Subject: Servo motor for our belt axes, 60,000 a year

We build belt-driven axes for a large packaging machine manufacturer, who reopens prices every January. We need an AC servo motor with an absolute encoder at EUR 70 delivered, with 3 % off in each of the next two years.

Ratings: 400 W, 200 V three-phase, 2.8 A, 3,000 rpm and 1.27 N m; peaks of 3.82 N m at 8.5 A; up to 5,000 rpm at light load. Cogging may reach 2 % of rated torque. The axes are level, so no brake is needed.

It bolts to our 60 mm square face: pilot 50 h7, 3 high, and four M5 socket screws on a 70 mm circle, put in from the motor's side. The shaft is 14 h6, 30 long, for a 5 x 5 x 20 key. The belt pulls 245 N across it, 25 mm out from the face, with 74 N along it either way. Bearings should last 20,000 hours at 3,000 rpm.

Behind the face we have 140 mm. Apart from flexible cable, nothing may stand more than 45 mm from the shaft's axis. Mass is 2 kg at most.

The drive supplies 5 V and a 3.6 V battery and reads position over RS-485: 16 bits a turn, within 0.05 degrees, with turns counted while power is off. Our harness takes two round sealed plugs about 20 mm across. A 50 N tug on either must do no harm.

The hall reaches 40 °C and is dusty and splashed: IP55, except where the shaft comes out. On a 250 x 250 x 6 aluminium plate the housing should stay under 95 °C at rated load. IEC 60034-1 applies, with earth through the power plug.

We assume you have what motor makers usually have: winding, presses, machining, moulding and electronics assembly, with suppliers for forgings, castings, sintered parts, profiles, tube, sheet work, gears, rubber, magnets and heat treatment.

---

**What the belt and the drive ask for**

Rated torque at 3,000 rpm is 1.27 x 314 = 399 W. The peak is three times as high, so it may size the iron before the rating does.

The front bearing sits 8.5 mm behind the mounting face and the rear one 86.4. The belt pull acts 25 mm in front. The front bearing then carries 245 x 111.4 / 77.9 = 350 N and the rear one 105 N.

**Torque inside a 60 mm square**

With 2 mm of housing at the flats, the stator can be 56 mm across. I choose twelve teeth and eight magnets, a 27.4 mm bore and a rotor of 26.6, which leaves a 0.4 mm air gap. Each tooth takes 58 turns of 0.60 mm wire, and four coils in series make a phase. Warm, that gives about 0.52 N m per ampere, so 2.8 A makes 1.46 N m.

The peak sets the stack length. Iron saturates at 8.5 A, and I estimate 3.92 N m from 48 mm of stack. At 46 mm it would be 3.92 x 46 / 48 = 3.76, which is too little.

At 5,000 rpm the windings generate about 0.52 / √3 x 524 = 157 V between lines, below the 200 V supply.

**Winding a slot that is nearly shut**

The tooth shoes leave openings of only 1.1 mm. A one-piece stator would need a needle carrying 0.60 mm wire through that gap. Wider openings would raise cogging. I therefore split the ring into twelve T-shaped segments, wind each one in the open, and close the ring by tongue and groove.

At this volume the sheets are stamped from 0.5 mm M400-50A with a bonding varnish, 96 to a tooth. A PBT insulator caps each end, from one mould for both. Polyester film lines the slots and stands 2.2 mm out of the stack for creepage. A ring-shaped wiring board drops over 24 pins, so no one joins coils by hand.

**Getting the heat out**

A phase has 1.8 ohms cold, so the copper loses 3 x 1.8 x 2.8² = 42 W, and more when warm. Current density is 2.8 / 0.283 = 9.9 A/mm², which is high. Epoxy fills the space around the end turns, and the frame is shrunk onto the iron.

Cast iron would take the heat, but about 0.3 kg of aluminium housing would become 0.8 kg and push 1.7 kg over the limit. The frame is therefore 6063-T6. One extruded section carries the outside shape and all eight screw holes, and only the ends, bores and lead notch are cut.

The stator ring is 0.07 to 0.09 mm larger than the bore. Heating by 65 K takes away about 0.04, so some 0.03 of grip remains. A 2 mm pin keys the ring to the frame.

**Room for the M5 heads**

The mounting screws come from behind, so the housing has corner grooves of 5.25 mm radius, which clear an 8.5 mm head. Each groove leaves two small lobes of metal. In each corner one takes an M3 tie screw from rear bracket to flange, and the other an M3 cap screw. The cap therefore comes off without loosening the motor.

Flange, front plate, bracket and cap are A380 die castings, machined only where they fit something. Turned from solid, they would waste most of the metal and miss the price.

**Rotor and bearings**

The shaft is C45, with a 20.4 mm core that also carries the magnets' flux. Crowned neodymium magnets are glued on and wrapped in glass tape. Fingers on an aluminium ring at each end hold their pitch. At 5,000 rpm a 7.6 g magnet pulls outward with 0.0076 x 0.0117 x 524² = 24 N, over 369 mm² of glue.

The front bearing also takes thrust: the belt's 74 N and 48 N from a spring washer at the rear bearing add up to 122 N toward the shaft's tip. Together with the pull that counts as about 0.56 x 350 + 1.9 x 122 = 430 N. A 6002 with about 5.8 kN of capacity would last (5,800 / 430)³ million turns, or 14,000 hours. That misses the target. A 6202 with about 7.65 kN reaches 31,000 hours. It sits between a shaft shoulder and a circlip, and the front plate clamps its outer ring, so it takes thrust both ways.

Behind, a 6001 slides in its seat under a 48 N wave washer. The aluminium housing grows about 0.06 mm more than the shaft over 65 K. An O-ring keeps the loose outer ring from creeping round.

Bending is highest in the grinding run-out behind the front bearing, 14.6 mm across: 105 x 73.9 / 306 = 25 MPa before the notch effect. With a notch factor of 4 that is 100; C45 bears some 250 in reversed bending. Where the shaft steps down to 14 mm, just behind the mounting face, it is 245 x 25.3 / 269 = 23 MPa.

**Reading 0.05 degrees**

A magnetic chip at the shaft's end is cheap and ignores dust. Its error over a turn is commonly some tenths of a degree, so it fails. A bought encoder with its own bearings could fit the 48 mm behind the bracket, but adds two bearings, a housing and a coupling to the price.

I use a glass disc directly on the motor shaft. Its tracks are centred under a camera within 0.003 mm and then bonded. At 12.5 mm radius that is an error of 0.003 / 12.5 radian, or 0.014 degrees. A cast carrier holds the board on posts, and two dowels place the detector. A shim, picked for each motor, sets the detector gap to 0.8 mm, within 0.2. The board's memory stores the angle between disc and magnets, so nothing is turned by hand.

**Cables in 15 mm of height**

Above the flat, 15 mm remain. A 19 mm plug does not fit there even lying down, so both plugs hang on short cables.

The power cable leaves forward through a low moulded outlet. A ferrule crimped on its jacket sits in a pocket and takes pull and twist, and sealant closes the rest. The encoder cable passes through a rubber grommet squeezed by a moulded clamp. The earth core is the longest, so it is the last to be strained. It ends under an M4 screw on a bare face of the bracket.

**Assembly and service**

Segments are wound and closed on a mandrel, the wiring board and power leads are soldered, and the hot frame goes over the ring before potting. The rotor goes into the flange and the front plate is screwed on. The stator is guided over the rotor, then come the rear bearing, bracket and tie screws. Carrier, light source, hub, disc and board follow, then cap, clamp, outlet and final test.

With the clamp and cap off, the encoder can be reached. A new disc needs centring and a new stored angle, so that is factory work. The tie screws lie under sealant, and the motor is not meant to be opened in the field.

**Check against the brief**

- Rated torque: 1.46 N m before friction, against 1.27; met by calculation, with 60 W left for drag.
- Peak torque: estimated at 3.92 N m, a margin under 3 %; to be tested. This is the tightest point; if it fails, the stack must grow.
- 5,000 rpm: 157 V; to be tested with the drive.
- Cogging: estimated at 1.3 %; to be tested.
- Mounting face, shaft and keyway: met, with pilot 50 h7 x 3, four M5 clearance holes on 70 and keyway for 5 x 20. The shaft thickens to 15 mm only 0.3 mm behind the mounting face, so the 14 h6 fit has its full 30 mm. A step just outside the pilot would leave 26.6 mm, 3.4 too little. The front plate's bore is 15.2 mm, which keeps the gap round the 14 mm shaft at 0.6.
- Shaft loads: met, 100 MPa with the notch against 250. Bearing fatigue life: met by calculation, 31,000 hours with pull and thrust together and 27,000 with the washer at its tightest, against 20,000. Grease life in a hot motor may be shorter; to be worked out and tested.
- Length: met, 124.5 mm of 140. Distance from the axis: met, 41.1 mm of 45, at the outlet's roof edges. Mass: met, 1.7 kg of 2.
- Encoder: 16 bits and supplies met by the parts chosen; 0.05 degrees to be tested. Turn count without power: not shown. The battery's 0.1 mA can light the 20 mA emitter 0.5 % of the time; the fastest turn that catches has to be worked out.
- Plugs: met, 19 mm across. The 50 N tug: to be tested, above all on the encoder cable, which only rubber grips. Its friction must be calculated first; under 50 N, this cable needs a ferrule too.
- IP55: to be tested. It relies on gasket, grommet, sealant and liquid gasket in the frame joints, which isn't in the model yet. The shaft's 0.6 mm gap is open, as allowed.
- Housing temperature: estimated at 85 °C with 58 W of loss, against 95. Rated torque needs about 2.5 A, at which warm copper loses some 46 W; that leaves 12 W for iron and friction. To be tested.
- IEC 60034-1 and the earth path across the housing joints: to be tested.
- Price: EUR 70, and 3 % off in each of two years, not costed; needed before release. Castings, the extruded frame, open winding, the shared insulator and the bearingless encoder serve it.

design.py (build123d, millimetres) builds the pieces and their assembly, and ends with product, the parts list, where each made piece names the folder of its shop programs. Its other words: bodies: what moves as one, the first standing still; joins: how the copies of a body hold; joints: a tree, each at 0 in the pose drawn; flexible: thin and springy; cables: drawn only; order: each copy with the way it comes from, and how far; show: about six seconds of the product at work; stands: false if it is held, hung or bolted down; mounted: what a wall, door or bench holds; part_of: the larger machine; in_place: wound, tied or threaded where it sits; carries: the load of its use; yearly: how many are made in a year; spec: the ratings, loads, sizes and flows of such a product; drives: what moves each axis; tools: tool points with their payload; tolerances: datums, sizes and fits that matter, by piece. Part 1 of 2:

FILE: design.py
"""AC servo motor: 400 W, 200 V, 2.8 A, 3,000 rpm, 60 mm flange, absolute optical encoder."""
import math

from build123d import *

# Pieces on the axis are built along z, rearward, with y up. Lengths named _AT count from the mounting face.

# Body
SIDE = 60
LENGTH = 124.5
FRAME_AT, BRACKET_AT = 12, 87
RELIEF_R, LOBE_R = 5.25, 3  # corner grooves that clear M5 socket heads, and their edges
SEAM = 0.3  # edge break at the joints of the housing
LEAD_IN = 0.4
STOCK = 0.5  # machining stock on the die castings and the extrusion
DRAFT, CORE_DRAFT, CORE_ROUND = 1.5, 3, 0.6
LOBE_CIRCLE_R = 30.8  # tie screws and cap screws take the eight lobes in turn
TIE_ANGLE, CAP_ANGLE = 30, 60
M3_CLEAR, M25_CLEAR, M2_CLEAR = 3.4, 2.9, 2.4
PITCH = {2: 0.4, 2.5: 0.45, 3: 0.5, 4: 0.7}
SOCKET_HEADS = {2: (3.8, 1.5), 2.5: (4.5, 2), 3: (5.5, 2.5)}  # ISO 4762: head and key
BUTTON_HEADS = {3: (5.7, 1.65, 2), 4: (7.6, 2.2, 2.5)}  # ISO 7380: head, its height and key
SPIGOT_L, SPIGOT_PLAY = 3, 0.04

# Flange: the servo makers' 60 mm face, pilot 50 h7, four M5 bolts on a 70 circle
FLANGE_T, FLANGE_CORNER = 6, 4
BOLT_R, BOLT_D = 35, 5.5
PILOT_D, PILOT_H = 50, 3
RECESS_D, RECESS_CHAMFER = 47, 0.6
RECESS_AT = 3.25  # the bearing stands 0.09 to 0.29 proud of this floor, so that the plate clamps it
FRONT_HUB_R, FRONT_HUB_END = 21, 15.5
FRONT_POCKET_R, FRONT_POCKET_AT, LOBE_CORE_AT = 25.1, 4.8, 4.2
SHOULDER_BORE = 30
TIE_L, TIE_THREAD = 85, 9
BOSS_R = 3

# Front plate
PLATE_D = 46.9
PLATE_T = 3
PLATE_BOSS_R, PLATE_BOSS_H = 18.4, 1.8
PLATE_STEP_R, PLATE_STEP_H = 15.3, 0.5
PLATE_BORE = 15.2
PLATE_RELIEF_R = 14.8  # beyond it the back bears on the bearing's outer ring
PLATE_SCREW_R, PLATE_SCREW_ANGLE, PLATE_SEAT = 20.7, 90, 0.6
PLATE_THREAD = 7

# Bearings, sealed, with C3 clearance for their tight seats: bore, outside, width
FRONT_BEARING, FRONT_BEARING_AT = (15, 35, 11), PLATE_T
REAR_BEARING, REAR_BEARING_AT = (12, 28, 8), 82.4
SHOULDER_AT = FRONT_BEARING_AT + FRONT_BEARING[2]
SLIDE_PLAY = 0.02
# The rear outer ring slides in an H6 seat as the shaft grows; an O-ring, squeezed 17 %, keeps it from creeping
CREEP_CORD, CREEP_GROOVE_D, CREEP_GROOVE_W = 1.5, 30.5, 2
WAVE_OD, WAVE_ID, WAVE_T, WAVE_H = 27.6, 21, 0.3, 1.4
SHIM_OD, SHIM_ID, SHIM_T = 27.9, 20.06, 0.2
CIRCLIP_T, CIRCLIP_GROOVE, CIRCLIP_SLOT = 1, 14.3, 1.1

# Shaft: 14 h6 x 30, keyway for a DIN 6885 key 5 x 5 x 20
SHAFT_D, SHAFT_OUT, SHAFT_STEP_AT = 14, 30, 0.3
KEY_W, KEY_DEPTH, KEY_L, KEY_ANGLE = 5, 3.05, 22.5, 20  # the middle of 3 +0.1 deep
KEY_FIT = [-0.03, 0]  # N9
CENTRE_D, CENTRE_CONE, CENTRE_DEPTH = 1.6, 3, 4
RING_BORE, CORE_D, REAR_COLLAR_D = 19, 20.4, 15
BOND = 0.05  # glue line
COLLAR_D = RING_BORE - BOND
STUB_D, STUB_AT, SHAFT_END = 8, 92, 100  # carries the encoder hub
STUB_THREAD = 7
STUB_CONE = 3.8  # the rear grinding centre, 60 degrees, at the thread's mouth and inside the gap shim's bore
UNDERCUT_W, UNDERCUT = 1.5, 0.2  # run-out for the grinding wheel
BEARING_GRIP = 0.01

# Stator: twelve segments, 58 turns a tooth, four teeth in series, star; 0.52 N m/A warm, 1.8 ohm a phase cold
TEETH = 12
SECTOR = 180 / TEETH
STATOR_D, STATOR_BORE, SHRINK = 56, 27.4, 0.09
STACK_AT, SHEET, SHEETS = 24, 0.5, 96
STACK = SHEET * SHEETS
TOOTH_W, SLOT_TOP, SLOT_FOOT, SLOT_R = 4, 25, 14.5, 0.25
SHOE_W, SHOE_TIP = 6, 14
TONGUE_R, TONGUE_CIRCLE_R = 0.5, 27
DOWEL_D, DOWEL_PLAY = 2, 0.05
KEYHOLE_R, KEYED_TOOTH, STATOR_KEY_L, KEY_GROOVE_W = 27.6, 6, 20, 2.3  # a pin in one segment's back keys the ring to the frame
LINER_T, LINER_OUT, LINER_LAP, FLAP_LEAN = 0.2, 2.2, 2.2, 16.5  # the film stands out of the stack, and laps over itself, by the creepage
FLAP_PLAY = 0.05
SADDLE, SADDLE_R, HEAD_DRAFT, HEAD_GAP = 3, 0.8, 0.6, 0.05
HEAD_R, INNER_H, SHOULDER_H, HEAD_H, REST_W = 27.3, 4.5, 5.5, 7.5, 2.4
TAB_L, LUG_L, WIRE_WAY = 3, 1.5, 0.8
WIRE_D, WRAP_H, COIL_PLAY = 0.6, 1.4, 0.15
COIL_PIN, COIL_PIN_D, COIL_PIN_L, COIL_PIN_IN = (3.6, 25.9), 0.8, 7, 2.8
RESIN_COVER, BOARD_COVER, COVER_R = 0.5, 1, 18.5
WIRING_AT = STACK_AT + STACK + HEAD_H
WIRING_OD, WIRING_ID, BOARD_T = 55, 33.6, 1.6
COIL_HOLE, LEAD_HOLE, LEAD_D, LEAD_R = 1.1, 1.2, 1.5, 21
CLOCK_HOLE_R = 19  # the fixture's pin sets the board to the stator's key

# Rotor: eight poles, crowned against cogging, which stays under 2 % of the rated torque
POLES, MAGNET_W, MAGNET_T, MAGNET_CROWN_R = 8, 7.4, 2.8, 8
MAGNET_PLAY, MAGNET_END_PLAY = 0.05, 0.1
CORE_AT, CORE_L = STACK_AT - 1, STACK + 2
MAGNET_L = CORE_L - 2 * MAGNET_END_PLAY
WRAP_T = 0.25
ROTOR_D = CORE_D + 2 * (BOND + MAGNET_T + WRAP_T)
BALANCE_D, BALANCE_T, FINGER_H, FINGER_BORE = 25.5, 3, 2, 21.4

# Frame
FRAME_L = BRACKET_AT - FRAME_AT
FRONT_BORE = 55  # its step stops the stator
LEAD_WAY_W, LEAD_WAY_L, LEAD_WAY_R = 13, 7, 2.2

# Rear bracket
BRACKET_T, BRACKET_PARTING = 5, 1
CAP_PILOT_D, CAP_PILOT_H = 54, 2
REAR_HUB_R, REAR_HUB_L, REAR_POCKET, POCKET_R = 17.2, 5, 3.5, 24.8
TIE_SEAT, TIE_NOTCH_R = 1.8, 3.1  # under the sealant
CARRIER_PILOT_D = 22
EARTH_R, EARTH_ANGLE, EARTH_BOSS, EARTH_BOSS_W = 21.3, 335, 0.9, 7.6
EARTH_SEAT, EARTH_SEAT_D = 0.5, 8.5  # spot-faced, and masked against the paint
EARTH_HOLE, EARTH_RING_D, LOCK_T = 4.3, 8, 0.5  # M4
TAG_T, TAG_L, TAG_BARREL_D, TAG_BARREL_L = 0.8, 12, 3.2, 5

# Encoder cap
GASKET_T, GASKET_GAP = 0.5, 0.4  # free and squeezed
CAP_AT = BRACKET_AT + BRACKET_T + GASKET_GAP
CAP_L = LENGTH - CAP_AT
CAP_DRAFT, CAP_END = 0.85, 2.5
CAP_ROOM_R, CAP_CORE_DRAFT = 26.75, 1.5
NOTCH_X, NOTCH_Y, NOTCH_R, NOTCH_DEPTH = 11.9, 22.6, 3, 6
CLAMP_SEAT = 29.6  # milled flat, from the axis
CABLE_HOLE = 7
RIB_W, RIB_Y, RIB_START, CLAMP_THREAD = 5, 23, 4.4, 4.5  # ribs keep the clamp's threads blind

# Encoder
CARRIER_AT = BRACKET_AT + BRACKET_T + CAP_PILOT_H
CARRIER_D, CARRIER_FLOOR, CARRIER_BORE, CARRIER_SPIGOT = 48, 2.5, 16, 1.6
CARRIER_WALL_R, CARRIER_WALL_H = 18.2, 5
CARRIER_SCREW_R, CARRIER_SCREWS = 21.3, (22, 150, 270)
POST_R, POST_D, POST_H, POSTS, POST_THREAD = 21, 5, 14.5, (0, 120, 232), 7.5
DOWEL_POSTS, BOARD_DOWEL_L, BOARD_DOWEL_IN, DOWEL_SLOT = (48, 205), 6, 4, 2.6
DOWEL_RIDGE_D, DOWEL_GROOVE_R = 2.1, 0.2  # nothing covers the board's dowels, so their grooved halves hold them in the posts
RING_OD, RING_WALL, RING_PLAY = 36, 1.4, 0.3
RING_H = POST_H - CARRIER_FLOOR - RING_PLAY
HOLDER_W, HOLDER_OUT = 7.4, 20.3
TRACK_R = 12.5  # the code tracks; emitter and detector stand on -x
EMITTER_D, EMITTER_RIM, EMITTER_H, EMITTER_LEG, EMITTER_PITCH = 4.7, 5.4, 4.5, 2, 2.54
HOLDER_FOOT, HOLDER_H = 3.2, 4
GAP_SHIM = (7.9, 4.05, 0.5)  # picked from 0.3 to 0.7 for each motor, which brings the detector's gap to 0.8 +-0.2
HUB_AT = SHAFT_END + GAP_SHIM[2]
HUB_D, HUB_SLEEVE, HUB_FLANGE_D, HUB_FLANGE_T, HUB_BOSS_H = 12, 7, 16, 1.5, 1.5
DISC_SHIFT = 0.15  # room to centre the disc's tracks on the turning shaft
DISC_AT, DISC_D, DISC_BORE, DISC_T = 105, 31, 10, 1
BOARD_AT = CARRIER_AT + POST_H
BOARD_D, BOARD_FLAT, BOARD_BORE, BOARD_HOLE = 48.6, 22, 8, 2.7
EMITTER_PAD_R, EMITTER_HOLE = 21.8, 0.8
DETECTOR_L, DETECTOR_W, DETECTOR_T = 10, 6, 0.8
DETECTOR_LAND, LAND_PITCH, LAND_Y = (0.7, 1.2), 1.27, 1.4
DETECTOR_LANDS = dict(zip(("S_SIN", "VREF", "GND", "S_COS", "M_SIN", "M_COS", "N_SIN", "N_COS"),
                          [(way * (k - 1.5) * LAND_PITCH, -way * LAND_Y) for way in (1, -1) for k in range(4)]))
SOCKET_Y, SOCKET, SOCKET_PITCH = 17.5, (10.75, 4.05, 4.25), 1.25  # JST GH, 6 ways, side entry
PLUG, PLUG_OUT = (8.75, 5.2, 2.8), 2

# Power outlet
OUTLET_AT, OUTLET_W, OUTLET_L, OUTLET_H = 73, 19.2, 19.8, 10
OUTLET_ROOF_W, OUTLET_EAVE, OUTLET_HOOD_L, OUTLET_LEDGE, OUTLET_WALL = 10.6, 7.5, 15.8, 4.9, 1.6
OUTLET_SCREW_X, OUTLET_SCREW_AT, OUTLET_THREAD = 7.3, 89.5, 4.8
SEAL_GAP, SEAL_RIM = 0.8, 0.6
FOOT_D, FRONT_FOOT = 4.4, (6.8, 1.2)
POWER_D, POWER_H, ARCH_W = 7, 4, 7.2
FERRULE_AF, FERRULE_D, FERRULE_BORE, FERRULE_L, FERRULE_PLAY = 8.2, 8.7, 6.4, 4, 0.1  # as crimped on the jacket
OUTLET_RIB = 1.2
POCKET_W, POCKET_L = FERRULE_AF + FERRULE_PLAY, FERRULE_L + 2 * FERRULE_PLAY
POTTED_L = OUTLET_WALL + POCKET_L + OUTLET_RIB
OUTLET_WASHER = (4.5, 2.2, 0.3)  # outside, bore, thickness

# Encoder cable clamp
CLAMP_AT, CLAMP_W, CLAMP_L, CLAMP_H = 99, 23.6, 11, 8.6
CLAMP_CORNER, CLAMP_EDGE, CLAMP_FOOT, CLAMP_STEP = 3.5, 0.5, 1.8, 0.15
CLAMP_SCREW_X, CLAMP_SINK, CLAMP_SINK_R = 8.2, 3.5, 2.7
CLAMP_WASHER, CLAMP_SPRING = (5, 2.7, 0.5), (5.1, 2.6, 0.6)  # outside, bore, thickness
CLAMP_CORES, CLAMP_CORE_R, CLAMP_CORE_H = (11.2, 6.6), 1, 4.6
BUSH_D, BUSH_H, BUSH_SPIGOT, BUSH_SQUEEZE = 8.4, 4, 2, 0.6
SIGNAL_D = 5

# Labels: middle, length along the motor, width
LABEL_AT, LABEL_L, LABEL_W, LABEL_T = 42.5, 21, 33, 0.2
STICKER_AT, STICKER_L, STICKER_W = 41.5, 9, 30.5

CONNECTOR_D, CONNECTOR_L, CONNECTOR_NUT = 19, 36, 23
POWER_PLUG_AT, SIGNAL_PLUG_AT, CONNECTOR_HEADING = (-103, 134.5), (-75, 97), 43

UP = (Align.CENTER, Align.CENTER, Align.MIN)
DOWN = (Align.CENTER, Align.CENTER, Align.MAX)


def polar(radius, angle):
    return radius * math.cos(math.radians(angle)), radius * math.sin(math.radians(angle))


def lean(depth, angle):
    """How far a face with this draft moves over this depth."""
    return depth * math.tan(math.radians(angle))


def half_section(*points):
    """A closed outline of (radius, z), to be revolved about z."""
    with BuildSketch(Plane.XZ) as section:
        with BuildLine():
            Polyline(*points, close=True)
        make_face()
    return section.sketch


def tapped_hole(d, thread):
    """The room of a blind tapped hole that runs from z = 0 down."""
    core, deep = (d - PITCH[d]) / 2, thread + 2 * PITCH[d]
    with BuildPart() as hole:
        revolve(half_section((0, 1), (d / 2, 1), (d / 2, -thread), (core, -thread), (core, -deep), (0, -deep - lean(core, 20))), Axis.Z)
    return hole.part


def reamed_hole(d, depth):
    """The room of a blind reamed hole, with its pilot hole, that runs from z = 0 down."""
    pilot = d / 2 - 0.1
    with BuildPart() as hole:
        revolve(half_section((0, 1), (d / 2, 1), (d / 2, -depth), (pilot, -depth), (pilot, -depth - 1), (0, -depth - 1 - lean(pilot, 20))), Axis.Z)
    return hole.part


def body_outline():
    """The section that flange, frame, bracket and cap share."""
    wall = polar(BOLT_R, 45)[0] - RELIEF_R
    with BuildSketch() as outline:
        Rectangle(SIDE, SIDE)
        with GridLocations(SIDE, SIDE, 2, 2):
            RectangleRounded(SIDE - 2 * wall, SIDE - 2 * wall, RELIEF_R, mode=Mode.SUBTRACT)
        fillet([v for v in outline.vertices() if max(abs(v.X), abs(v.Y)) > SIDE / 2 - 0.01], LOBE_R)
    return outline.sketch


def top_face(part):
    return part.faces().sort_by(Axis.Z)[-1]


def bottom_face(part):
    return part.faces().sort_by(Axis.Z)[0]


# ---------------------------------------------------------------- housing
def core_section(*points):
    """The half section of a die's round core, from the axis to the axis, its steps rounded."""
    with BuildSketch(Plane.XZ) as section:
        with BuildLine():
            FilletPolyline(*points[1:-1], radius=CORE_ROUND)
            Polyline(points[-2], points[-1], points[0], points[1])
        make_face()
    return section.sketch


def cored(sketch, depth):
    """The room of a die's core: this sketch is its rounded floor, and it widens over the depth."""
    with BuildPart() as room:
        extrude(sketch, amount=depth, taper=-CORE_DRAFT)
        fillet([edge for face in room.faces().group_by(Axis.Z)[0 if depth > 0 else -1] for edge in face.edges()], CORE_ROUND)
    return room.part


def flange_casting():
    seat_r, seat_end = FRONT_BEARING[1] / 2, SHOULDER_AT
    nose, tail = -PILOT_H - STOCK, FRONT_HUB_END + STOCK
    with BuildPart() as casting:
        with BuildSketch(Plane.XY.offset(FLANGE_T)):
            RectangleRounded(SIDE, SIDE, FLANGE_CORNER)
        extrude(amount=-FLANGE_T - STOCK, taper=DRAFT)
        extrude(Plane.XY.offset(FLANGE_T) * body_outline(), amount=FRAME_AT - FLANGE_T - SEAM, taper=DRAFT)
        extrude(top_face(casting), amount=SEAM + STOCK, taper=45)
        # pilot and spigot
        revolve(half_section((0, nose), (PILOT_D / 2 + 0.3, nose), (PILOT_D / 2 + STOCK, -STOCK), (FRONT_BORE / 2 + STOCK, FRAME_AT + STOCK),
                             (FRONT_BORE / 2 + 0.3, tail), (0, tail)), Axis.Z)
        # cored recess and bearing seat
        revolve(core_section((0, nose), (RECESS_D / 2 - 0.2, nose), (RECESS_D / 2 - 0.5, RECESS_AT - STOCK), (seat_r - 0.3, RECESS_AT - STOCK),
                             (seat_r - 0.9, seat_end - STOCK), (SHOULDER_BORE / 2 - 0.3, seat_end - STOCK), (SHOULDER_BORE / 2 - 0.6, tail), (0, tail)),
                Axis.Z, mode=Mode.SUBTRACT)
        # three bays round the hub, parted by the ribs that take the plate's screws
        with BuildSketch(Plane.XY.offset(FRONT_POCKET_AT), mode=Mode.PRIVATE) as bays:
            Circle(FRONT_POCKET_R)
            Circle(FRONT_HUB_R, mode=Mode.SUBTRACT)
            with PolarLocations(PLATE_SCREW_R, 3, PLATE_SCREW_ANGLE):
                Rectangle(4 * BOSS_R, 2 * BOSS_R, mode=Mode.SUBTRACT)
            fillet(bays.vertices(), 1)
        add(cored(bays.sketch, tail - FRONT_POCKET_AT), mode=Mode.SUBTRACT)
        with PolarLocations(LOBE_CIRCLE_R, 4, CAP_ANGLE), Locations((0, 0, FRAME_AT + STOCK)):
            Cone(1.3, 1.7, FRAME_AT + STOCK - LOBE_CORE_AT, align=DOWN, mode=Mode.SUBTRACT)
        with PolarLocations(LOBE_CIRCLE_R, 4, TIE_ANGLE), Locations((0, 0, FRAME_AT + STOCK)):
            Cone(0.9, 1.2, FRAME_AT + STOCK - LOBE_CORE_AT, align=DOWN, mode=Mode.SUBTRACT)
    return casting.part


def make_flange():
    seat_r, seat_end = FRONT_BEARING[1] / 2, SHOULDER_AT
    spigot_r = (FRONT_BORE - SPIGOT_PLAY) / 2
    with BuildPart() as flange:
        add(flange_casting())
        # mounting face, pilot, recess, bearing seat, spigot and the face for the frame
        revolve(half_section((SIDE, 0), (PILOT_D / 2, 0), (PILOT_D / 2, SEAM - PILOT_H), (PILOT_D / 2 - SEAM, -PILOT_H),
                             (RECESS_D / 2 + RECESS_CHAMFER, -PILOT_H), (RECESS_D / 2, RECESS_CHAMFER - PILOT_H), (RECESS_D / 2, RECESS_AT),
                             (seat_r + LEAD_IN, RECESS_AT), (seat_r, RECESS_AT + LEAD_IN), (seat_r, seat_end), (SHOULDER_BORE / 2, seat_end),
                             (SHOULDER_BORE / 2, FRONT_HUB_END), (spigot_r - LEAD_IN, FRONT_HUB_END), (spigot_r, FRONT_HUB_END - LEAD_IN),
                             (spigot_r, FRAME_AT), (SIDE, FRAME_AT)), Axis.Z, mode=Mode.INTERSECT)
        with PolarLocations(BOLT_R, 4, 45):
            Cylinder(BOLT_D / 2, FLANGE_T, align=UP, mode=Mode.SUBTRACT)
            Cone(BOLT_D / 2 + SEAM, BOLT_D / 2, SEAM, align=UP, mode=Mode.SUBTRACT)
        with Locations((0, 0, FRAME_AT)), PolarLocations(LOBE_CIRCLE_R, 4, TIE_ANGLE):
            add(tapped_hole(3, TIE_THREAD), mode=Mode.SUBTRACT)
        with Locations((0, 0, RECESS_AT)), PolarLocations(PLATE_SCREW_R, 3, PLATE_SCREW_ANGLE):
            add(tapped_hole(2.5, PLATE_THREAD), rotation=(180, 0, 0), mode=Mode.SUBTRACT)
    return flange.part


def front_plate_casting():
    top, back = -PLATE_BOSS_H - PLATE_STEP_H, PLATE_T + STOCK
    with BuildPart() as casting:
        with BuildSketch(Plane.XZ) as section:
            with BuildLine():
                Polyline((PLATE_BORE / 2 + 0.1, top), (PLATE_STEP_R - 0.1, top), (PLATE_STEP_R, -PLATE_BOSS_H), (PLATE_BOSS_R - 0.3, -PLATE_BOSS_H),
                         (PLATE_BOSS_R, 0), (PLATE_D / 2 + 0.3, 0), (PLATE_D / 2 + STOCK, back), (PLATE_RELIEF_R, back),
                         (PLATE_RELIEF_R - 0.4, 0), (PLATE_BORE / 2 - 0.05, 0), close=True)
            make_face()
            fillet(section.vertices().group_by(Axis.Y)[1].sort_by(Axis.X)[-1], 1)
            fillet(section.vertices().sort_by_distance((PLATE_RELIEF_R, 0, 0))[0], 1)
        revolve(axis=Axis.Z)
        # seats for the screws' heads, open to the rim
        with BuildSketch(Plane.XY.offset(PLATE_SEAT)):
            with PolarLocations(PLATE_SCREW_R + 2, 3, PLATE_SCREW_ANGLE):
                SlotCenterToCenter(4, 5.3)
        extrude(amount=top - PLATE_SEAT, taper=-5, mode=Mode.SUBTRACT)
    return casting.part


def make_front_plate():
    with BuildPart() as plate:
        add(front_plate_casting())
        revolve(half_section((0, -PILOT_H), (PLATE_D / 2, -PILOT_H), (PLATE_D / 2, PLATE_T - SEAM), (PLATE_D / 2 - SEAM, PLATE_T), (0, PLATE_T)),
                Axis.Z, mode=Mode.INTERSECT)
        with PolarLocations(PLATE_SCREW_R, 3, PLATE_SCREW_ANGLE):
            Cylinder(M25_CLEAR / 2, PLATE_T, align=UP, mode=Mode.SUBTRACT)
    return plate.part


def tooth_angle(tooth):
    return 90 + SECTOR + 2 * SECTOR * tooth


def key_groove():
    """The frame's groove for the stator's key."""
    with BuildSketch() as groove:
        with PolarLocations(KEYHOLE_R - 1, 1, tooth_angle(KEYED_TOOTH)):
            SlotCenterToCenter(2, KEY_GROOVE_W)
    return groove.sketch


def frame_section(bore):
    with BuildSketch() as section:
        add(body_outline())
        Circle(bore / 2, mode=Mode.SUBTRACT)
        add(key_groove(), mode=Mode.SUBTRACT)
        for angle in (TIE_ANGLE, CAP_ANGLE):
            with PolarLocations(LOBE_CIRCLE_R, 4, angle):
                Circle(M3_CLEAR / 2, mode=Mode.SUBTRACT)
    return section.sketch


def make_frame():
    front_r, rear_r, step = FRONT_BORE / 2, STATOR_D / 2, STACK_AT - FRAME_AT
    with BuildPart() as frame:
        extrude(frame_section(FRONT_BORE - 2 * STOCK), amount=FRAME_L)
        revolve(half_section((0, 0), (front_r + LEAD_IN, 0), (front_r, LEAD_IN), (front_r, step), (rear_r, step), (rear_r, FRAME_L - LEAD_IN),
                             (rear_r + LEAD_IN, FRAME_L), (0, FRAME_L)), Axis.Z, mode=Mode.SUBTRACT)
        # way for the power leads, under the outlet
        with BuildSketch(Plane.XZ.offset(-SIDE / 2)):
            with Locations((0, FRAME_L)):
                RectangleRounded(LEAD_WAY_W, 2 * LEAD_WAY_L, LEAD_WAY_R)
        extrude(amount=5, mode=Mode.SUBTRACT)
    return frame.part


def tie_notch():
    """Room for a tie screw's head, open to the bracket's corner."""
    with BuildPart() as notch:
        with BuildSketch(Plane.XY.offset(TIE_SEAT)):
            with PolarLocations(LOBE_CIRCLE_R, 1, TIE_ANGLE):
                SlotCenterPoint(polar(4, 45 - TIE_ANGLE), (0, 0), 2 * TIE_NOTCH_R)
        extrude(amount=BRACKET_T + CAP_PILOT_H + STOCK - TIE_SEAT, taper=-CORE_DRAFT)
    return notch.part


def bracket_casting():
    seat_r, seat_end = REAR_BEARING[1] / 2, BRACKET_T
    hub_end, spigot_end, back = -REAR_HUB_L - STOCK, -SPIGOT_L - STOCK, BRACKET_T + CAP_PILOT_H + STOCK
    with BuildPart() as casting:
        extrude(Plane.XY.offset(BRACKET_PARTING) * body_outline(), amount=BRACKET_T - BRACKET_PARTING - SEAM, taper=DRAFT)
        extrude(top_face(casting), amount=SEAM + STOCK, taper=45)
        extrude(bottom_face(casting), amount=BRACKET_PARTING - SEAM, taper=DRAFT)
        extrude(bottom_face(casting), amount=SEAM + STOCK, taper=45)
        # hub, spigot for the frame, pilot for the cap and the cored bearing seat
        revolve(half_section((0, back), (CAP_PILOT_D / 2 + 0.3, back), (CAP_PILOT_D / 2 + STOCK, BRACKET_T + STOCK), (STATOR_D / 2 + STOCK, -STOCK),
                             (STATOR_D / 2 + 0.3, spigot_end), (POCKET_R, spigot_end), (REAR_HUB_R + 1, hub_end), (0, hub_end)), Axis.Z)
        revolve(core_section((0, hub_end), (seat_r - 0.3, hub_end), (seat_r - 0.9, seat_end - STOCK), (CARRIER_PILOT_D / 2 - 0.3, seat_end - STOCK),
                             (CARRIER_PILOT_D / 2 - 0.6, back), (0, back)), Axis.Z, mode=Mode.SUBTRACT)
        # room for the leads, with its gap in the spigot
        with BuildSketch(Plane.XY.offset(SEAM)):
            Circle(POCKET_R + 0.5)
            with Locations((0, POCKET_R)):
                Rectangle(LEAD_WAY_W, 7)
            Circle(REAR_HUB_R - 0.2, mode=Mode.SUBTRACT)
            with PolarLocations(EARTH_R, 1, EARTH_ANGLE):
                Rectangle(4 * BOSS_R, EARTH_BOSS_W, mode=Mode.SUBTRACT)
        extrude(amount=-SEAM - EARTH_BOSS, taper=-CORE_DRAFT, mode=Mode.SUBTRACT)
        with BuildSketch(Plane.XY.offset(-EARTH_BOSS)):
            Circle(POCKET_R + 0.7)
            with Locations((0, POCKET_R)):
                Rectangle(LEAD_WAY_W + 0.4, 7.4)
            Circle(REAR_HUB_R - 0.4, mode=Mode.SUBTRACT)
        extrude(amount=hub_end + EARTH_BOSS, taper=-CORE_DRAFT, mode=Mode.SUBTRACT)
        # bays between the ribs that take the screws
        with BuildSketch(Plane.XY.offset(REAR_POCKET), mode=Mode.PRIVATE) as bays:
            Circle(POCKET_R)
            Circle(REAR_HUB_R + 0.2, mode=Mode.SUBTRACT)
            with Locations((0, POCKET_R)):
                Rectangle(SIDE, 6.8, mode=Mode.SUBTRACT)  # stock for the outlet's screws
            for angle in CARRIER_SCREWS:
                with PolarLocations(CARRIER_SCREW_R, 1, angle):
                    Rectangle(4 * BOSS_R, 2 * BOSS_R + 0.6, mode=Mode.SUBTRACT)
            with PolarLocations(EARTH_R, 1, EARTH_ANGLE):
                Rectangle(4 * BOSS_R, EARTH_BOSS_W + 0.6, mode=Mode.SUBTRACT)
            fillet(bays.vertices(), 0.8)
        add(cored(bays.sketch, SEAM - REAR_POCKET), mode=Mode.SUBTRACT)
        with PolarLocations(0, 4):
            add(tie_notch(), mode=Mode.SUBTRACT)
    return casting.part


CREEP_Z = REAR_BEARING_AT + REAR_BEARING[2] / 2 - BRACKET_AT


def make_rear_bracket():
    seat_r, spigot_r = REAR_BEARING[1] / 2, (STATOR_D - SPIGOT_PLAY) / 2
    pilot_r, back, bore_r = (CAP_PILOT_D - 2 * SPIGOT_PLAY) / 2, BRACKET_T + CAP_PILOT_H, CARRIER_PILOT_D / 2
    with BuildPart() as bracket:
        add(bracket_casting())
        revolve(half_section((SIDE, 0), (spigot_r, 0), (spigot_r, LEAD_IN - SPIGOT_L), (spigot_r - LEAD_IN, -SPIGOT_L), (EARTH_R, -SPIGOT_L),
                             (EARTH_R, -REAR_HUB_L), (seat_r + LEAD_IN, -REAR_HUB_L), (seat_r, LEAD_IN - REAR_HUB_L), (seat_r, BRACKET_T),
                             (bore_r, BRACKET_T), (bore_r, back), (pilot_r - LEAD_IN, back), (pilot_r, back - LEAD_IN), (pilot_r, BRACKET_T),
                             (SIDE, BRACKET_T)), Axis.Z, mode=Mode.INTERSECT)
        with PolarLocations(LOBE_CIRCLE_R, 4, TIE_ANGLE):
            Cylinder(M3_CLEAR / 2, TIE_SEAT, align=UP, mode=Mode.SUBTRACT)
        with PolarLocations(LOBE_CIRCLE_R, 4, CAP_ANGLE):
            Cylinder(3 / 2, BRACKET_T, align=UP, mode=Mode.SUBTRACT)  # M3
        with Locations(*[polar(CARRIER_SCREW_R, angle) for angle in CARRIER_SCREWS]):
            Cylinder(2.5 / 2, 2 * back, mode=Mode.SUBTRACT)  # M2.5
        with Locations((*polar(EARTH_R, EARTH_ANGLE), -EARTH_SEAT)):
            Cylinder(EARTH_SEAT_D / 2, REAR_HUB_L, align=DOWN, mode=Mode.SUBTRACT)
            Cylinder(4 / 2, EARTH_SEAT + back, align=UP, mode=Mode.SUBTRACT)  # M4
        with Locations((0, 0, CREEP_Z)):
            Cylinder(CREEP_GROOVE_D / 2, CREEP_GROOVE_W, mode=Mode.SUBTRACT)
        with Locations(*[(way * OUTLET_SCREW_X, SIDE / 2, OUTLET_SCREW_AT - BRACKET_AT) for way in (-1, 1)]):
            add(tapped_hole(2, OUTLET_THREAD), rotation=(-90, 0, 0), mode=Mode.SUBTRACT)
    return bracket.part


def make_screw_sealant():
    """Fills a tie screw's notch, flush with the bracket, so that the cap's gasket bears all round."""
    head_d, _ = SOCKET_HEADS[3]
    with BuildPart() as sealant:
        extrude(Plane.XY.offset(BRACKET_PARTING) * body_outline(), amount=BRACKET_T - BRACKET_PARTING, taper=DRAFT)
        add(tie_notch(), mode=Mode.INTERSECT)
        with Locations((*polar(LOBE_CIRCLE_R, TIE_ANGLE), TIE_SEAT)):
            Cylinder(head_d / 2, 3, align=UP, mode=Mode.SUBTRACT)
    return sealant.part


def cap_notches(grown):
    """A notch for a screw's head at one corner of each side, or the same with its wall."""
    with BuildPart() as notches:
        with BuildSketch(Plane.XY.offset(CAP_L - NOTCH_DEPTH - grown)):
            with PolarLocations(0, 4), Locations((NOTCH_X - grown, NOTCH_Y - grown)):
                RectangleRounded(15, 15, NOTCH_R + grown, align=(Align.MIN, Align.MIN))
        extrude(amount=NOTCH_DEPTH + grown, taper=-2)
    return notches.part


def cap_room():
    deep = STOCK + CAP_L - CAP_END
    with BuildPart() as room:
        with Locations((0, 0, -STOCK)):
            Cone(CAP_ROOM_R, CAP_ROOM_R - lean(deep, CAP_CORE_DRAFT), deep, align=UP)
        fillet(top_face(room).edges(), 1)
        add(cap_notches(CAP_END), mode=Mode.SUBTRACT)
        with BuildSketch(Plane.XY.offset(RIB_START)):
            with Locations((-CLAMP_SCREW_X, RIB_Y), (CLAMP_SCREW_X, RIB_Y)):
                RectangleRounded(RIB_W, SIDE / 4, 1, align=(Align.CENTER, Align.MIN))
        extrude(amount=CAP_L - RIB_START, taper=-CAP_DRAFT, mode=Mode.SUBTRACT)
    return room.part


def cap_casting():
    with BuildPart() as casting:
        extrude(Plane.XY.offset(-STOCK) * body_outline(), amount=STOCK + CAP_L - SEAM, taper=CAP_DRAFT)
        extrude(top_face(casting), amount=SEAM, taper=45)
        add(cap_room(), mode=Mode.SUBTRACT)
        add(cap_notches(0), mode=Mode.SUBTRACT)
    return casting.part


def make_encoder_cap():
    bore_r = CAP_PILOT_D / 2
    with BuildPart() as cap:
        add(cap_casting())
        revolve(half_section((0, -1), (SIDE, -1), (SIDE, 0), (bore_r + LEAD_IN, 0), (bore_r, LEAD_IN), (bore_r, CAP_PILOT_H + 0.5), (0, CAP_PILOT_H + 0.5)),
                Axis.Z, mode=Mode.SUBTRACT)
        with PolarLocations(LOBE_CIRCLE_R, 4, CAP_ANGLE):
            Cylinder(M3_CLEAR / 2, CAP_L - NOTCH_DEPTH, align=UP, mode=Mode.SUBTRACT)
        # seat, cable hole and two M2.5 for the clamp
        seat = Plane((0, CLAMP_SEAT, CLAMP_AT - CAP_AT), x_dir=(1, 0, 0), z_dir=(0, 1, 0))
        with BuildSketch(seat):
            with Locations((0, CLAMP_L / 2)):
                RectangleRounded(CLAMP_W + 0.4, 2 * CLAMP_L + 0.4, LEAD_WAY_R)
        extrude(amount=1, mode=Mode.SUBTRACT)
        with BuildSketch(seat):
            Circle(CABLE_HOLE / 2)
        extrude(amount=-6, mode=Mode.SUBTRACT)
        with Locations(seat), GridLocations(2 * CLAMP_SCREW_X, 0, 2, 1):
            add(tapped_hole(2.5, CLAMP_THREAD), mode=Mode.SUBTRACT)
    return cap.part


def make_cap_gasket():
    with BuildPart() as gasket:
        with BuildSketch():
            add(body_outline())
            Circle(CAP_PILOT_D / 2, mode=Mode.SUBTRACT)
            with PolarLocations(LOBE_CIRCLE_R, 4, CAP_ANGLE):
                Circle(M3_CLEAR / 2, mode=Mode.SUBTRACT)
        extrude(amount=GASKET_T)
    return gasket.part


# ---------------------------------------------------------------- stator
def lamination_outline():
    """One T-shaped segment, its tooth along +y; the ring is SHRINK larger than the frame's bore."""
    outer_r, bore_r, root = (STATOR_D + SHRINK) / 2, STATOR_BORE / 2, lean(SLOT_TOP, SECTOR)
    shoe = math.sqrt(bore_r**2 - SHOE_W**2 / 4)
    with BuildSketch() as outline:
        with BuildLine():
            ThreePointArc(polar(outer_r, 90 + SECTOR), (0, outer_r), polar(outer_r, 90 - SECTOR))
            for way in (1, -1):
                Polyline(polar(outer_r, 90 - way * SECTOR), (way * root, SLOT_TOP), (way * TOOTH_W / 2, SLOT_TOP), (way * TOOTH_W / 2, SLOT_FOOT),
                         (way * SHOE_W / 2, SHOE_TIP), (way * SHOE_W / 2, shoe))
            ThreePointArc((SHOE_W / 2, shoe), (0, bore_r), (-SHOE_W / 2, shoe))
        make_face()
        fillet([v for v in outline.vertices() if abs(abs(v.X) - TOOTH_W / 2) < 0.01 and v.Y > SLOT_TOP - 1], SLOT_R)
        with Locations(polar(TONGUE_CIRCLE_R, 90 + SECTOR)):
            Circle(TONGUE_R - 0.02)
        with Locations(polar(TONGUE_CIRCLE_R, 90 - SECTOR)):
            Circle(TONGUE_R, mode=Mode.SUBTRACT)
        # keyhole for the insulators' tabs and the stator's key
        with Locations((0, KEYHOLE_R)):
            Circle((DOWEL_D + DOWEL_PLAY) / 2, mode=Mode.SUBTRACT)
        fillet(outline.vertices().sort_by_distance((0, outer_r))[:2], 0.15)
    return outline.sketch


def make_lamination():
    with BuildPart() as sheet:
        extrude(lamination_outline(), amount=SHEET)
    return sheet.part


def wedge(y0, y1, gap):
    """The part of one tooth's sector between two radial heights, less a gap to each neighbour."""
    with BuildSketch() as outline:
        with BuildLine():
            Polyline((lean(y0, SECTOR) - gap, y0), (lean(y1, SECTOR) - gap, y1), (gap - lean(y1, SECTOR), y1), (gap - lean(y0, SECTOR), y0), close=True)
        make_face()
    return outline.sketch


LINER_L = STACK + 2 * LINER_OUT
WOUND = (SLOT_FOOT + LINER_T + COIL_PLAY, SLOT_TOP - LINER_T - COIL_PLAY)  # the coil's radial room
WOUND_W = TOOTH_W + 2 * LINER_T


def flap_x(y, layers=0):
    """The outside of a liner's long flap at this height, or so many films further out."""
    return lean(SLOT_TOP, SECTOR) - FLAP_PLAY - lean(SLOT_TOP - y, FLAP_LEAN) + layers * LINER_T / math.cos(math.radians(FLAP_LEAN))


def liner_outline(inward):
    """The film's outside (0) or inside (1): long flap, yoke, tooth, shoe and the short flap that laps over the long one."""
    start, flank, top, foot = SLOT_FOOT + 2 * LINER_T, TOOTH_W / 2 + inward * LINER_T, SLOT_TOP - inward * LINER_T, SLOT_FOOT + inward * LINER_T
    long, short = -inward, 1.1 - inward
    return [(flap_x(start, long), start), (flap_x(top, long), top), (flank, top), (flank, foot),
            (flap_x(foot, short), foot), (flap_x(start + LINER_LAP, short), start + LINER_LAP)]


def make_slot_liner():
    """One film in the whole length of a half slot; its flaps are folded shut over the wound coil. z = 0 is the middle of the stack."""
    outside, inside = liner_outline(0), liner_outline(1)
    with BuildPart() as liner:
        with BuildSketch():
            with BuildLine():
                FilletPolyline(*outside, radius=2 * LINER_T)
                FilletPolyline(*inside, radius=LINER_T)
                Line(outside[0], inside[0])
                Line(outside[-1], inside[-1])
            make_face()
        extrude(amount=LINER_L / 2, both=True)
    return liner.part


def insulator_feet():
    """What reaches into the stack: a tab in the keyhole, and a lug beside each tip of the shoe."""
    with BuildPart() as feet:
        with BuildSketch():
            with Locations((0, KEYHOLE_R)):
                Circle(DOWEL_D / 2)
            Circle(STATOR_D / 2 - HEAD_GAP, mode=Mode.INTERSECT)
        extrude(amount=-TAB_L, taper=HEAD_DRAFT)
        with BuildSketch():
            add(wedge(STATOR_BORE / 2, SLOT_FOOT, HEAD_GAP))
            Rectangle(SHOE_W + HEAD_GAP, SIDE, mode=Mode.SUBTRACT)
        extrude(amount=-LUG_L, taper=HEAD_DRAFT)
    return feet.part


COIL_PINS = [(way * COIL_PIN[0], COIL_PIN[1]) for way in (1, -1)]  # the wire's start and end


def make_insulator():
    """The cap on one end of a tooth; z = 0 lies on the stack."""
    with BuildPart() as insulator:
        # saddle for the end turns, and the inner flange
        with BuildSketch(Plane.XZ.offset(LINER_T - SLOT_FOOT)) as saddle:
            Trapezoid(TOOTH_W, SADDLE, 90 - HEAD_DRAFT, align=(Align.CENTER, Align.MIN))
            fillet(saddle.vertices().group_by(Axis.Y)[-1], SADDLE_R - LINER_T)
        extrude(amount=SLOT_FOOT - SLOT_TOP - 2 * LINER_T)
        extrude(wedge(STATOR_BORE / 2, SLOT_FOOT, HEAD_GAP), amount=INNER_H, taper=HEAD_DRAFT)
        # outer flange: a rest for the wiring board between two shoulders for the pins
        with BuildSketch():
            add(wedge(SLOT_TOP, SIDE / 2, HEAD_GAP))
            Circle(HEAD_R, mode=Mode.INTERSECT)
        extrude(amount=HEAD_H, taper=HEAD_DRAFT)
        with BuildSketch(Plane.XY.offset(SHOULDER_H)):
            with GridLocations(REST_W + 2 * TOOTH_W, 0, 2, 1):
                Rectangle(2 * TOOTH_W, SIDE)
        extrude(amount=HEAD_H - SHOULDER_H, taper=-HEAD_DRAFT, mode=Mode.SUBTRACT)
        with Locations(*[(*pin, SHOULDER_H) for pin in COIL_PINS]):
            Cylinder(COIL_PIN_D / 2, COIL_PIN_IN, align=DOWN, mode=Mode.SUBTRACT)
        # groove that leads the wire's start down to the saddle, behind the layers
        with BuildSketch(Plane.XY.offset(SADDLE)):
            with Locations(((REST_W + WIRE_WAY) / 2 + LINER_T, SLOT_TOP)):
                Rectangle(WIRE_WAY, 2 * WIRE_WAY)
        extrude(amount=SHOULDER_H - SADDLE, taper=-HEAD_DRAFT, mode=Mode.SUBTRACT)
        add(insulator_feet())
    return insulator.part


def coil_body():
    """The outside of one tooth's winding, with its ends wrapped round the pins; z = 0 is the middle of the stack."""
    with BuildPart() as body:
        for y in WOUND:
            build = flap_x(y, -1) - WOUND_W / 2
            with BuildSketch(Plane.XZ.offset(-y)):
                RectangleRounded(WOUND_W + 2 * build, STACK + 2 * (SADDLE + build), SADDLE_R + build)
        loft(ruled=True)
        with Locations(*[(*pin, STACK / 2 + SHOULDER_H) for pin in COIL_PINS]):
            Cylinder(COIL_PIN_D / 2 + WIRE_D, WRAP_H, align=UP)
            Box(WIRE_D, 3 * WIRE_D, WIRE_D, align=(Align.CENTER, Align.MAX, Align.MIN))
    return body.part


def make_coil():
    with BuildPart() as coil:
        add(coil_body())
        with BuildSketch(Plane.XZ):
            RectangleRounded(WOUND_W, STACK + 2 * SADDLE, SADDLE_R)
        extrude(amount=-SIDE / 2, mode=Mode.SUBTRACT)
        with Locations(*COIL_PINS):
            Cylinder(COIL_PIN_D / 2, STACK, align=UP, mode=Mode.SUBTRACT)
    return coil.part


def make_coil_pin():
    """z = 0 lies on the insulator's shoulder. The knurl that holds it in its hole is not drawn"""
    with BuildPart() as pin:
        with Locations((0, 0, -COIL_PIN_IN)):
            Cylinder(COIL_PIN_D / 2, COIL_PIN_L, align=UP)
        chamfer(pin.edges().filter_by(GeomType.CIRCLE), 0.25)
    return pin.part


def coil_pin(tooth, way):
    """Where a coil's start (way 1) or end (way -1) meets the wiring board."""
    return polar(math.hypot(*COIL_PIN), tooth_angle(tooth) - way * math.degrees(math.atan2(*COIL_PIN)))


PHASE_PADS = [polar(LEAD_R, 90 + way * SECTOR) for way in (-1, 0, 1)]  # U, V, W
CLOCK_HOLE = polar(CLOCK_HOLE_R, tooth_angle(KEYED_TOOTH))
STATOR_KEY_AT = STACK_AT + TAB_L


def make_potting():
    """Resin round the end turns, the pins and the wiring board, and along the key's groove; z = 0 is the middle of the stack.
    What soaks into the slots and between the turns is drawn with the coils"""
    end, bore_r = STACK / 2, STATOR_BORE / 2
    front, board = -end - HEAD_H - RESIN_COVER, end + HEAD_H
    top = board + BOARD_T + BOARD_COVER
    with BuildPart() as tooth:
        add(coil_body())
        with Locations((0, WOUND[1], 0)):
            Box(REST_W, HEAD_R - WOUND[1], 2 * board, align=(Align.CENTER, Align.MIN, Align.CENTER))
        with Locations(*COIL_PINS):
            Cylinder(COIL_PIN_D / 2, end + SHOULDER_H - COIL_PIN_IN + COIL_PIN_L, align=UP)
    with BuildPart() as resin:
        revolve(half_section((bore_r, front), (FRONT_BORE / 2, front), (FRONT_BORE / 2, 0), (STATOR_D / 2, 0), (STATOR_D / 2, top), (COVER_R, top),
                             (COVER_R, top - BOARD_COVER), (bore_r, top - BOARD_COVER)), Axis.Z)
        extrude(Plane.XY.offset(front) * key_groove(), amount=top - front)
        # the core with its key, the liners and the insulators' flanges
        Cylinder((STATOR_D + SHRINK) / 2, STACK, mode=Mode.SUBTRACT)
        with Locations((*polar(KEYHOLE_R, tooth_angle(KEYED_TOOTH)), TAB_L - end)):
            Cylinder(DOWEL_D / 2, STATOR_KEY_L, align=UP, mode=Mode.SUBTRACT)
        Cylinder(HEAD_R, STACK + 2 * SADDLE, mode=Mode.SUBTRACT)
        Cylinder(WOUND[0] + 0.4, STACK + 2 * INNER_H, mode=Mode.SUBTRACT)
        add(Pos(0, 0, -end - SHOULDER_H) * ring(2 * HEAD_R, 2 * WOUND[1] - 0.2, STACK + 2 * SHOULDER_H), mode=Mode.SUBTRACT)
        with PolarLocations(0, TEETH, SECTOR):
            add(tooth.part, mode=Mode.SUBTRACT)
        add(Pos(0, 0, board) * ring(WIRING_OD, WIRING_ID, BOARD_T), mode=Mode.SUBTRACT)
        with Locations(*[(*pad, top) for pad in PHASE_PADS]):
            Cylinder(LEAD_D / 2 + 0.15, BOARD_COVER, align=DOWN, mode=Mode.SUBTRACT)
    return resin.part


def make_wiring_board():
    with BuildPart() as board:
        with BuildSketch():
            Circle(WIRING_OD / 2)
            Circle(WIRING_ID / 2, mode=Mode.SUBTRACT)
            with Locations(*[coil_pin(tooth, way) for tooth in range(TEETH) for way in (1, -1)]):
                Circle(COIL_HOLE / 2, mode=Mode.SUBTRACT)
            with Locations(*PHASE_PADS):
                Circle(LEAD_HOLE / 2, mode=Mode.SUBTRACT)
            with Locations(CLOCK_HOLE):
                Circle(DOWEL_D / 2, mode=Mode.SUBTRACT)
        extrude(amount=BOARD_T)
    return board.part


# ---------------------------------------------------------------- rotor
def shaft_outline():
    """(radius, z) from the tip to the rear end."""
    tip, r, front, rear = -SHAFT_OUT, SHAFT_D / 2, (FRONT_BEARING[0] + BEARING_GRIP) / 2, (REAR_BEARING[0] + BEARING_GRIP) / 2
    slot, shoulder, stub = FRONT_BEARING_AT - CIRCLIP_SLOT, SHOULDER_AT, (STUB_D - SLIDE_PLAY) / 2
    collar, core, core_end = COLLAR_D / 2, CORE_D / 2, CORE_AT + CORE_L
    collar_end = core_end + BALANCE_T + 1
    return [(r - 0.5, tip), (r, tip + 0.5), (r, SHAFT_STEP_AT), (front, SHAFT_STEP_AT + 0.5),
            (front, slot), (CIRCLIP_GROOVE / 2, slot), (CIRCLIP_GROOVE / 2, FRONT_BEARING_AT), (front, FRONT_BEARING_AT),
            (front, shoulder - UNDERCUT_W), (front - UNDERCUT, shoulder - UNDERCUT_W), (front - UNDERCUT, shoulder),
            (collar - LEAD_IN, shoulder), (collar, shoulder + LEAD_IN), (collar, CORE_AT), (core, CORE_AT), (core, core_end), (collar, core_end),
            (collar, collar_end - LEAD_IN), (collar - LEAD_IN, collar_end), (REAR_COLLAR_D / 2, collar_end + 2), (REAR_COLLAR_D / 2, REAR_BEARING_AT),
            (rear - UNDERCUT, REAR_BEARING_AT), (rear - UNDERCUT, REAR_BEARING_AT + UNDERCUT_W), (rear, REAR_BEARING_AT + UNDERCUT_W),
            (rear, STUB_AT - LEAD_IN), (rear - LEAD_IN, STUB_AT), (stub, STUB_AT), (stub, SHAFT_END - LEAD_IN), (stub - LEAD_IN, SHAFT_END)]


def make_shaft():
    tip = -SHAFT_OUT
    with BuildPart() as shaft:
        revolve(half_section((0, tip), *shaft_outline(), (0, SHAFT_END)), Axis.Z)
        revolve(half_section((0, tip), (CENTRE_CONE / 2, tip), (CENTRE_D / 2, tip + lean(CENTRE_CONE - CENTRE_D, 60) / 2), (CENTRE_D / 2, tip + CENTRE_DEPTH),
                             (0, tip + CENTRE_DEPTH + lean(CENTRE_D / 2, 20))), Axis.Z, mode=Mode.SUBTRACT)
        with Locations((0, 0, SHAFT_END)):
            add(tapped_hole(3, STUB_THREAD), mode=Mode.SUBTRACT)
        revolve(half_section((0, SHAFT_END), (STUB_CONE / 2, SHAFT_END), (0, SHAFT_END - lean(STUB_CONE / 2, 60))), Axis.Z, mode=Mode.SUBTRACT)
        with BuildSketch(Plane.XZ.offset(-SHAFT_D / 2)):
            with Locations((0, tip)):
                SlotOverall(2 * KEY_L, KEY_W, rotation=90)
        extrude(amount=KEY_DEPTH, mode=Mode.SUBTRACT)
    return shaft.part


def magnet_outline():
    """One pole, on +y: hollow to the shaft, its sides parallel, its back crowned."""
    inner = CORE_D / 2 + BOND
    with BuildSketch() as outline:
        with Locations((0, inner + MAGNET_T - MAGNET_CROWN_R)):
            Circle(MAGNET_CROWN_R)
        Rectangle(MAGNET_W, ROTOR_D, align=(Align.CENTER, Align.MIN), mode=Mode.INTERSECT)
        Circle(inner, mode=Mode.SUBTRACT)
    return outline.sketch


def make_magnet():
    with BuildPart() as magnet:
        extrude(magnet_outline(), amount=MAGNET_L)
    return magnet.part


def ring(outer_d, inner_d, height):
    with BuildPart() as plain:
        with BuildSketch():
            Circle(outer_d / 2)
            Circle(inner_d / 2, mode=Mode.SUBTRACT)
        extrude(amount=height)
    return plain.part


def make_rotor_wrap():
    """The tape beds on the crowns, and is turned to size once it is cured."""
    with BuildPart() as wrap:
        with BuildSketch():
            Circle(ROTOR_D / 2)
            Circle(BALANCE_D / 2, mode=Mode.SUBTRACT)
            with PolarLocations(0, POLES):
                add(magnet_outline(), mode=Mode.SUBTRACT)
        extrude(amount=MAGNET_L)
    return wrap.part


def make_balance_ring():
    """Its eight fingers hold the magnets' ends at their pitch."""
    with BuildPart() as balance:
        add(ring(BALANCE_D, RING_BORE, BALANCE_T))
        chamfer(top_face(balance).edges().sort_by(SortBy.RADIUS)[0], SEAM)
        with BuildSketch(Plane.XY.offset(BALANCE_T)):
            Circle(BALANCE_D / 2)
            Circle(FINGER_BORE / 2, mode=Mode.SUBTRACT)
            with PolarLocations(0, POLES // 2, angular_range=180):
                Rectangle(MAGNET_W + MAGNET_PLAY, 2 * BALANCE_D, mode=Mode.SUBTRACT)
        extrude(amount=FINGER_H)
    return balance.part

# ---------------------------------------------------------------- encoder
def carrier_casting():
    spigot_end, spigot_r, bore_r = -CARRIER_SPIGOT - STOCK, CARRIER_PILOT_D / 2, CARRIER_BORE / 2
    with BuildPart() as casting:
        revolve(half_section((bore_r - 0.2, spigot_end), (spigot_r + 0.3, spigot_end), (spigot_r + STOCK, -STOCK), (CARRIER_D / 2 + 0.2, -STOCK),
                             (CARRIER_D / 2, CARRIER_FLOOR), (bore_r + 0.2, CARRIER_FLOOR)), Axis.Z)
        # wall round the dust ring, open at the screws and at the emitter's holder
        with BuildSketch(Plane.XY.offset(CARRIER_FLOOR)):
            Circle(CARRIER_D / 2 - 1)
            Circle(CARRIER_WALL_R, mode=Mode.SUBTRACT)
            for angle in CARRIER_SCREWS:
                with PolarLocations(CARRIER_SCREW_R, 1, angle):
                    Rectangle(4 * BOSS_R, 2 * BOSS_R, mode=Mode.SUBTRACT)
            with Locations((-CARRIER_SCREW_R, 0)):
                Rectangle(4 * BOSS_R, HOLDER_W, mode=Mode.SUBTRACT)
        extrude(amount=CARRIER_WALL_H, taper=CORE_DRAFT)
        tall = POST_H + STOCK - CARRIER_FLOOR
        with Locations(*[(*polar(POST_R, angle), CARRIER_FLOOR) for angle in POSTS + DOWEL_POSTS]):
            Cone(POST_D / 2 + lean(tall, DRAFT), POST_D / 2, tall, align=UP)
    return casting.part


def make_encoder_carrier():
    spigot_r = (CARRIER_PILOT_D - SPIGOT_PLAY) / 2
    with BuildPart() as carrier:
        add(carrier_casting())
        revolve(half_section((0, -CARRIER_SPIGOT), (spigot_r - LEAD_IN, -CARRIER_SPIGOT), (spigot_r, LEAD_IN - CARRIER_SPIGOT), (spigot_r, 0),
                             (SIDE, 0), (SIDE, POST_H), (0, POST_H)), Axis.Z, mode=Mode.INTERSECT)
        with Locations(*[polar(CARRIER_SCREW_R, angle) for angle in CARRIER_SCREWS]):
            Cylinder(M25_CLEAR / 2, CARRIER_FLOOR, align=UP, mode=Mode.SUBTRACT)
        with Locations(*[(*polar(POST_R, angle), POST_H) for angle in POSTS]):
            add(tapped_hole(2.5, POST_THREAD), mode=Mode.SUBTRACT)
        with Locations(*[(*polar(POST_R, angle), POST_H) for angle in DOWEL_POSTS]):
            add(reamed_hole(DOWEL_D, BOARD_DOWEL_IN + 0.5), mode=Mode.SUBTRACT)
    return carrier.part


def holder_outline():
    with BuildSketch() as outline:
        with Locations((-TRACK_R, 0)):
            Circle(HOLDER_W / 2)
            Rectangle(HOLDER_OUT - TRACK_R, HOLDER_W, align=(Align.MAX, Align.CENTER))
    return outline.sketch


def make_dust_ring():
    outer_r, slope = RING_OD / 2, lean(RING_H, 0.6)
    with BuildPart() as dust:
        revolve(half_section((outer_r - RING_WALL, 0), (outer_r, 0), (outer_r - slope, RING_H), (outer_r - RING_WALL + slope, RING_H)), Axis.Z)
        # the emitter's holder, over a window for its leads
        holder = Plane.XY.offset(HOLDER_FOOT) * holder_outline()
        extrude(holder, amount=-HOLDER_FOOT, taper=-CORE_DRAFT, mode=Mode.SUBTRACT)
        extrude(holder, amount=HOLDER_H, taper=1)
        with Locations((-TRACK_R, 0, HOLDER_FOOT)):
            Cone(EMITTER_D / 2 + 0.1, EMITTER_D / 2 + 0.05, HOLDER_H, align=UP, mode=Mode.SUBTRACT)
    return dust.part


def hub_outline():
    """(radius, z) round the hub; z = 0 bears on the shim at the end of the shaft."""
    seat, boss_r = DISC_AT - HUB_AT, DISC_BORE / 2 - DISC_SHIFT
    top = seat + HUB_BOSS_H
    return [(M3_CLEAR / 2, 0), (STUB_D / 2, 0), (STUB_D / 2, LEAD_IN - HUB_SLEEVE), (STUB_D / 2 + LEAD_IN, -HUB_SLEEVE), (HUB_D / 2, -HUB_SLEEVE),
            (HUB_D / 2, seat - HUB_FLANGE_T), (HUB_FLANGE_D / 2, seat - HUB_FLANGE_T), (HUB_FLANGE_D / 2, seat), (boss_r, seat),
            (boss_r, top - SEAM), (boss_r - SEAM, top), (M3_CLEAR / 2, top)]


def make_encoder_hub():
    with BuildPart() as hub:
        revolve(half_section(*hub_outline()), Axis.Z)
    return hub.part


def make_gap_shim():
    return ring(*GAP_SHIM)


def make_code_disc():
    return ring(DISC_D, DISC_BORE, DISC_T)


def make_emitter():
    """TO-46 can with a lens; z = 0 is the top of its rim."""
    with BuildPart() as emitter:
        Cylinder(EMITTER_D / 2, EMITTER_H, align=UP)
        fillet(top_face(emitter).edges(), 1.2)
        Cylinder(EMITTER_RIM / 2, 0.5, align=DOWN)
        with GridLocations(0, EMITTER_PITCH, 1, 2):
            Cylinder(0.225, 0.5 + EMITTER_LEG, align=DOWN)
    return emitter.part


EMITTER_PADS = [(-EMITTER_PAD_R, way * EMITTER_PITCH / 2) for way in (-1, 1)]  # cathode, anode
SLOT_DOWEL, HOLE_DOWEL = (polar(POST_R, angle) for angle in DOWEL_POSTS)
DOWEL_LINE = sum(DOWEL_POSTS) / 2 - 90


def make_encoder_board():
    with BuildPart() as board:
        with BuildSketch():
            Circle(BOARD_D / 2)
            with Locations((0, BOARD_FLAT)):
                Rectangle(BOARD_D, BOARD_D, align=(Align.CENTER, Align.MIN), mode=Mode.SUBTRACT)
            Circle(BOARD_BORE / 2, mode=Mode.SUBTRACT)
            with Locations(*[polar(POST_R, angle) for angle in POSTS]):
                Circle(BOARD_HOLE / 2, mode=Mode.SUBTRACT)
            with Locations(*EMITTER_PADS):
                Circle(EMITTER_HOLE / 2, mode=Mode.SUBTRACT)
            # a slot and a hole on the carrier's dowels set the detector over the tracks
            with Locations(SLOT_DOWEL):
                SlotOverall(DOWEL_SLOT, DOWEL_D + DOWEL_PLAY, rotation=DOWEL_LINE, mode=Mode.SUBTRACT)
            with Locations(HOLE_DOWEL):
                Circle((DOWEL_D + DOWEL_PLAY) / 2, mode=Mode.SUBTRACT)
        extrude(amount=BOARD_T)
    return board.part


def make_detector_board():
    with BuildPart() as board:
        Box(DETECTOR_W, DETECTOR_L, DETECTOR_T, align=UP)
    return board.part


def socket_room():
    """The plug's body with its key and latch, where it sits in the socket."""
    with BuildPart() as room:
        with BuildSketch(Plane.XZ.offset(-SOCKET[1] / 2 - PLUG_OUT)):
            with Locations((0, SOCKET[2] / 2 - 0.2)):
                Rectangle(PLUG[0], PLUG[2])
                Rectangle(3, PLUG[2] / 2 + 0.4, align=(Align.CENTER, Align.MIN))
        extrude(amount=PLUG[1])
        with BuildSketch(Plane.YZ), Locations((0, SOCKET[2] / 2 + PLUG[2] / 2 + 0.2)):  # the latch's barb
            Polygon((-0.6, 0), (0.6, 0), (0.6, 0.35), align=None)
        extrude(amount=1, both=True)
    return room.part


def make_board_socket():
    with BuildPart() as socket:
        Box(*SOCKET, align=UP)
        add(socket_room(), mode=Mode.SUBTRACT)
    return socket.part


def make_board_plug():
    return socket_room()


# ---------------------------------------------------------------- cable outlets and labels; x across, y rearward, z up
def cable_way():
    """The arch for the cable, through front wall and rib, and between them the pocket that holds its ferrule against pull, push and twist."""
    with BuildPart() as way:
        with BuildSketch(Plane.XZ.offset(1)):
            with Locations((0, POWER_H)):
                Circle(ARCH_W / 2)
            Trapezoid(ARCH_W + 2 * lean(POWER_H, DRAFT), POWER_H, 90 - DRAFT, align=(Align.CENTER, Align.MIN))
        extrude(amount=-2 - POTTED_L)
        with BuildSketch():
            with Locations((0, OUTLET_WALL + POCKET_L / 2)):
                RectangleRounded(POCKET_W + 2 * lean(POWER_H + 2, HEAD_DRAFT), POCKET_L, 0.3)
        extrude(amount=OUTLET_H - OUTLET_WALL, taper=HEAD_DRAFT)
    return way.part
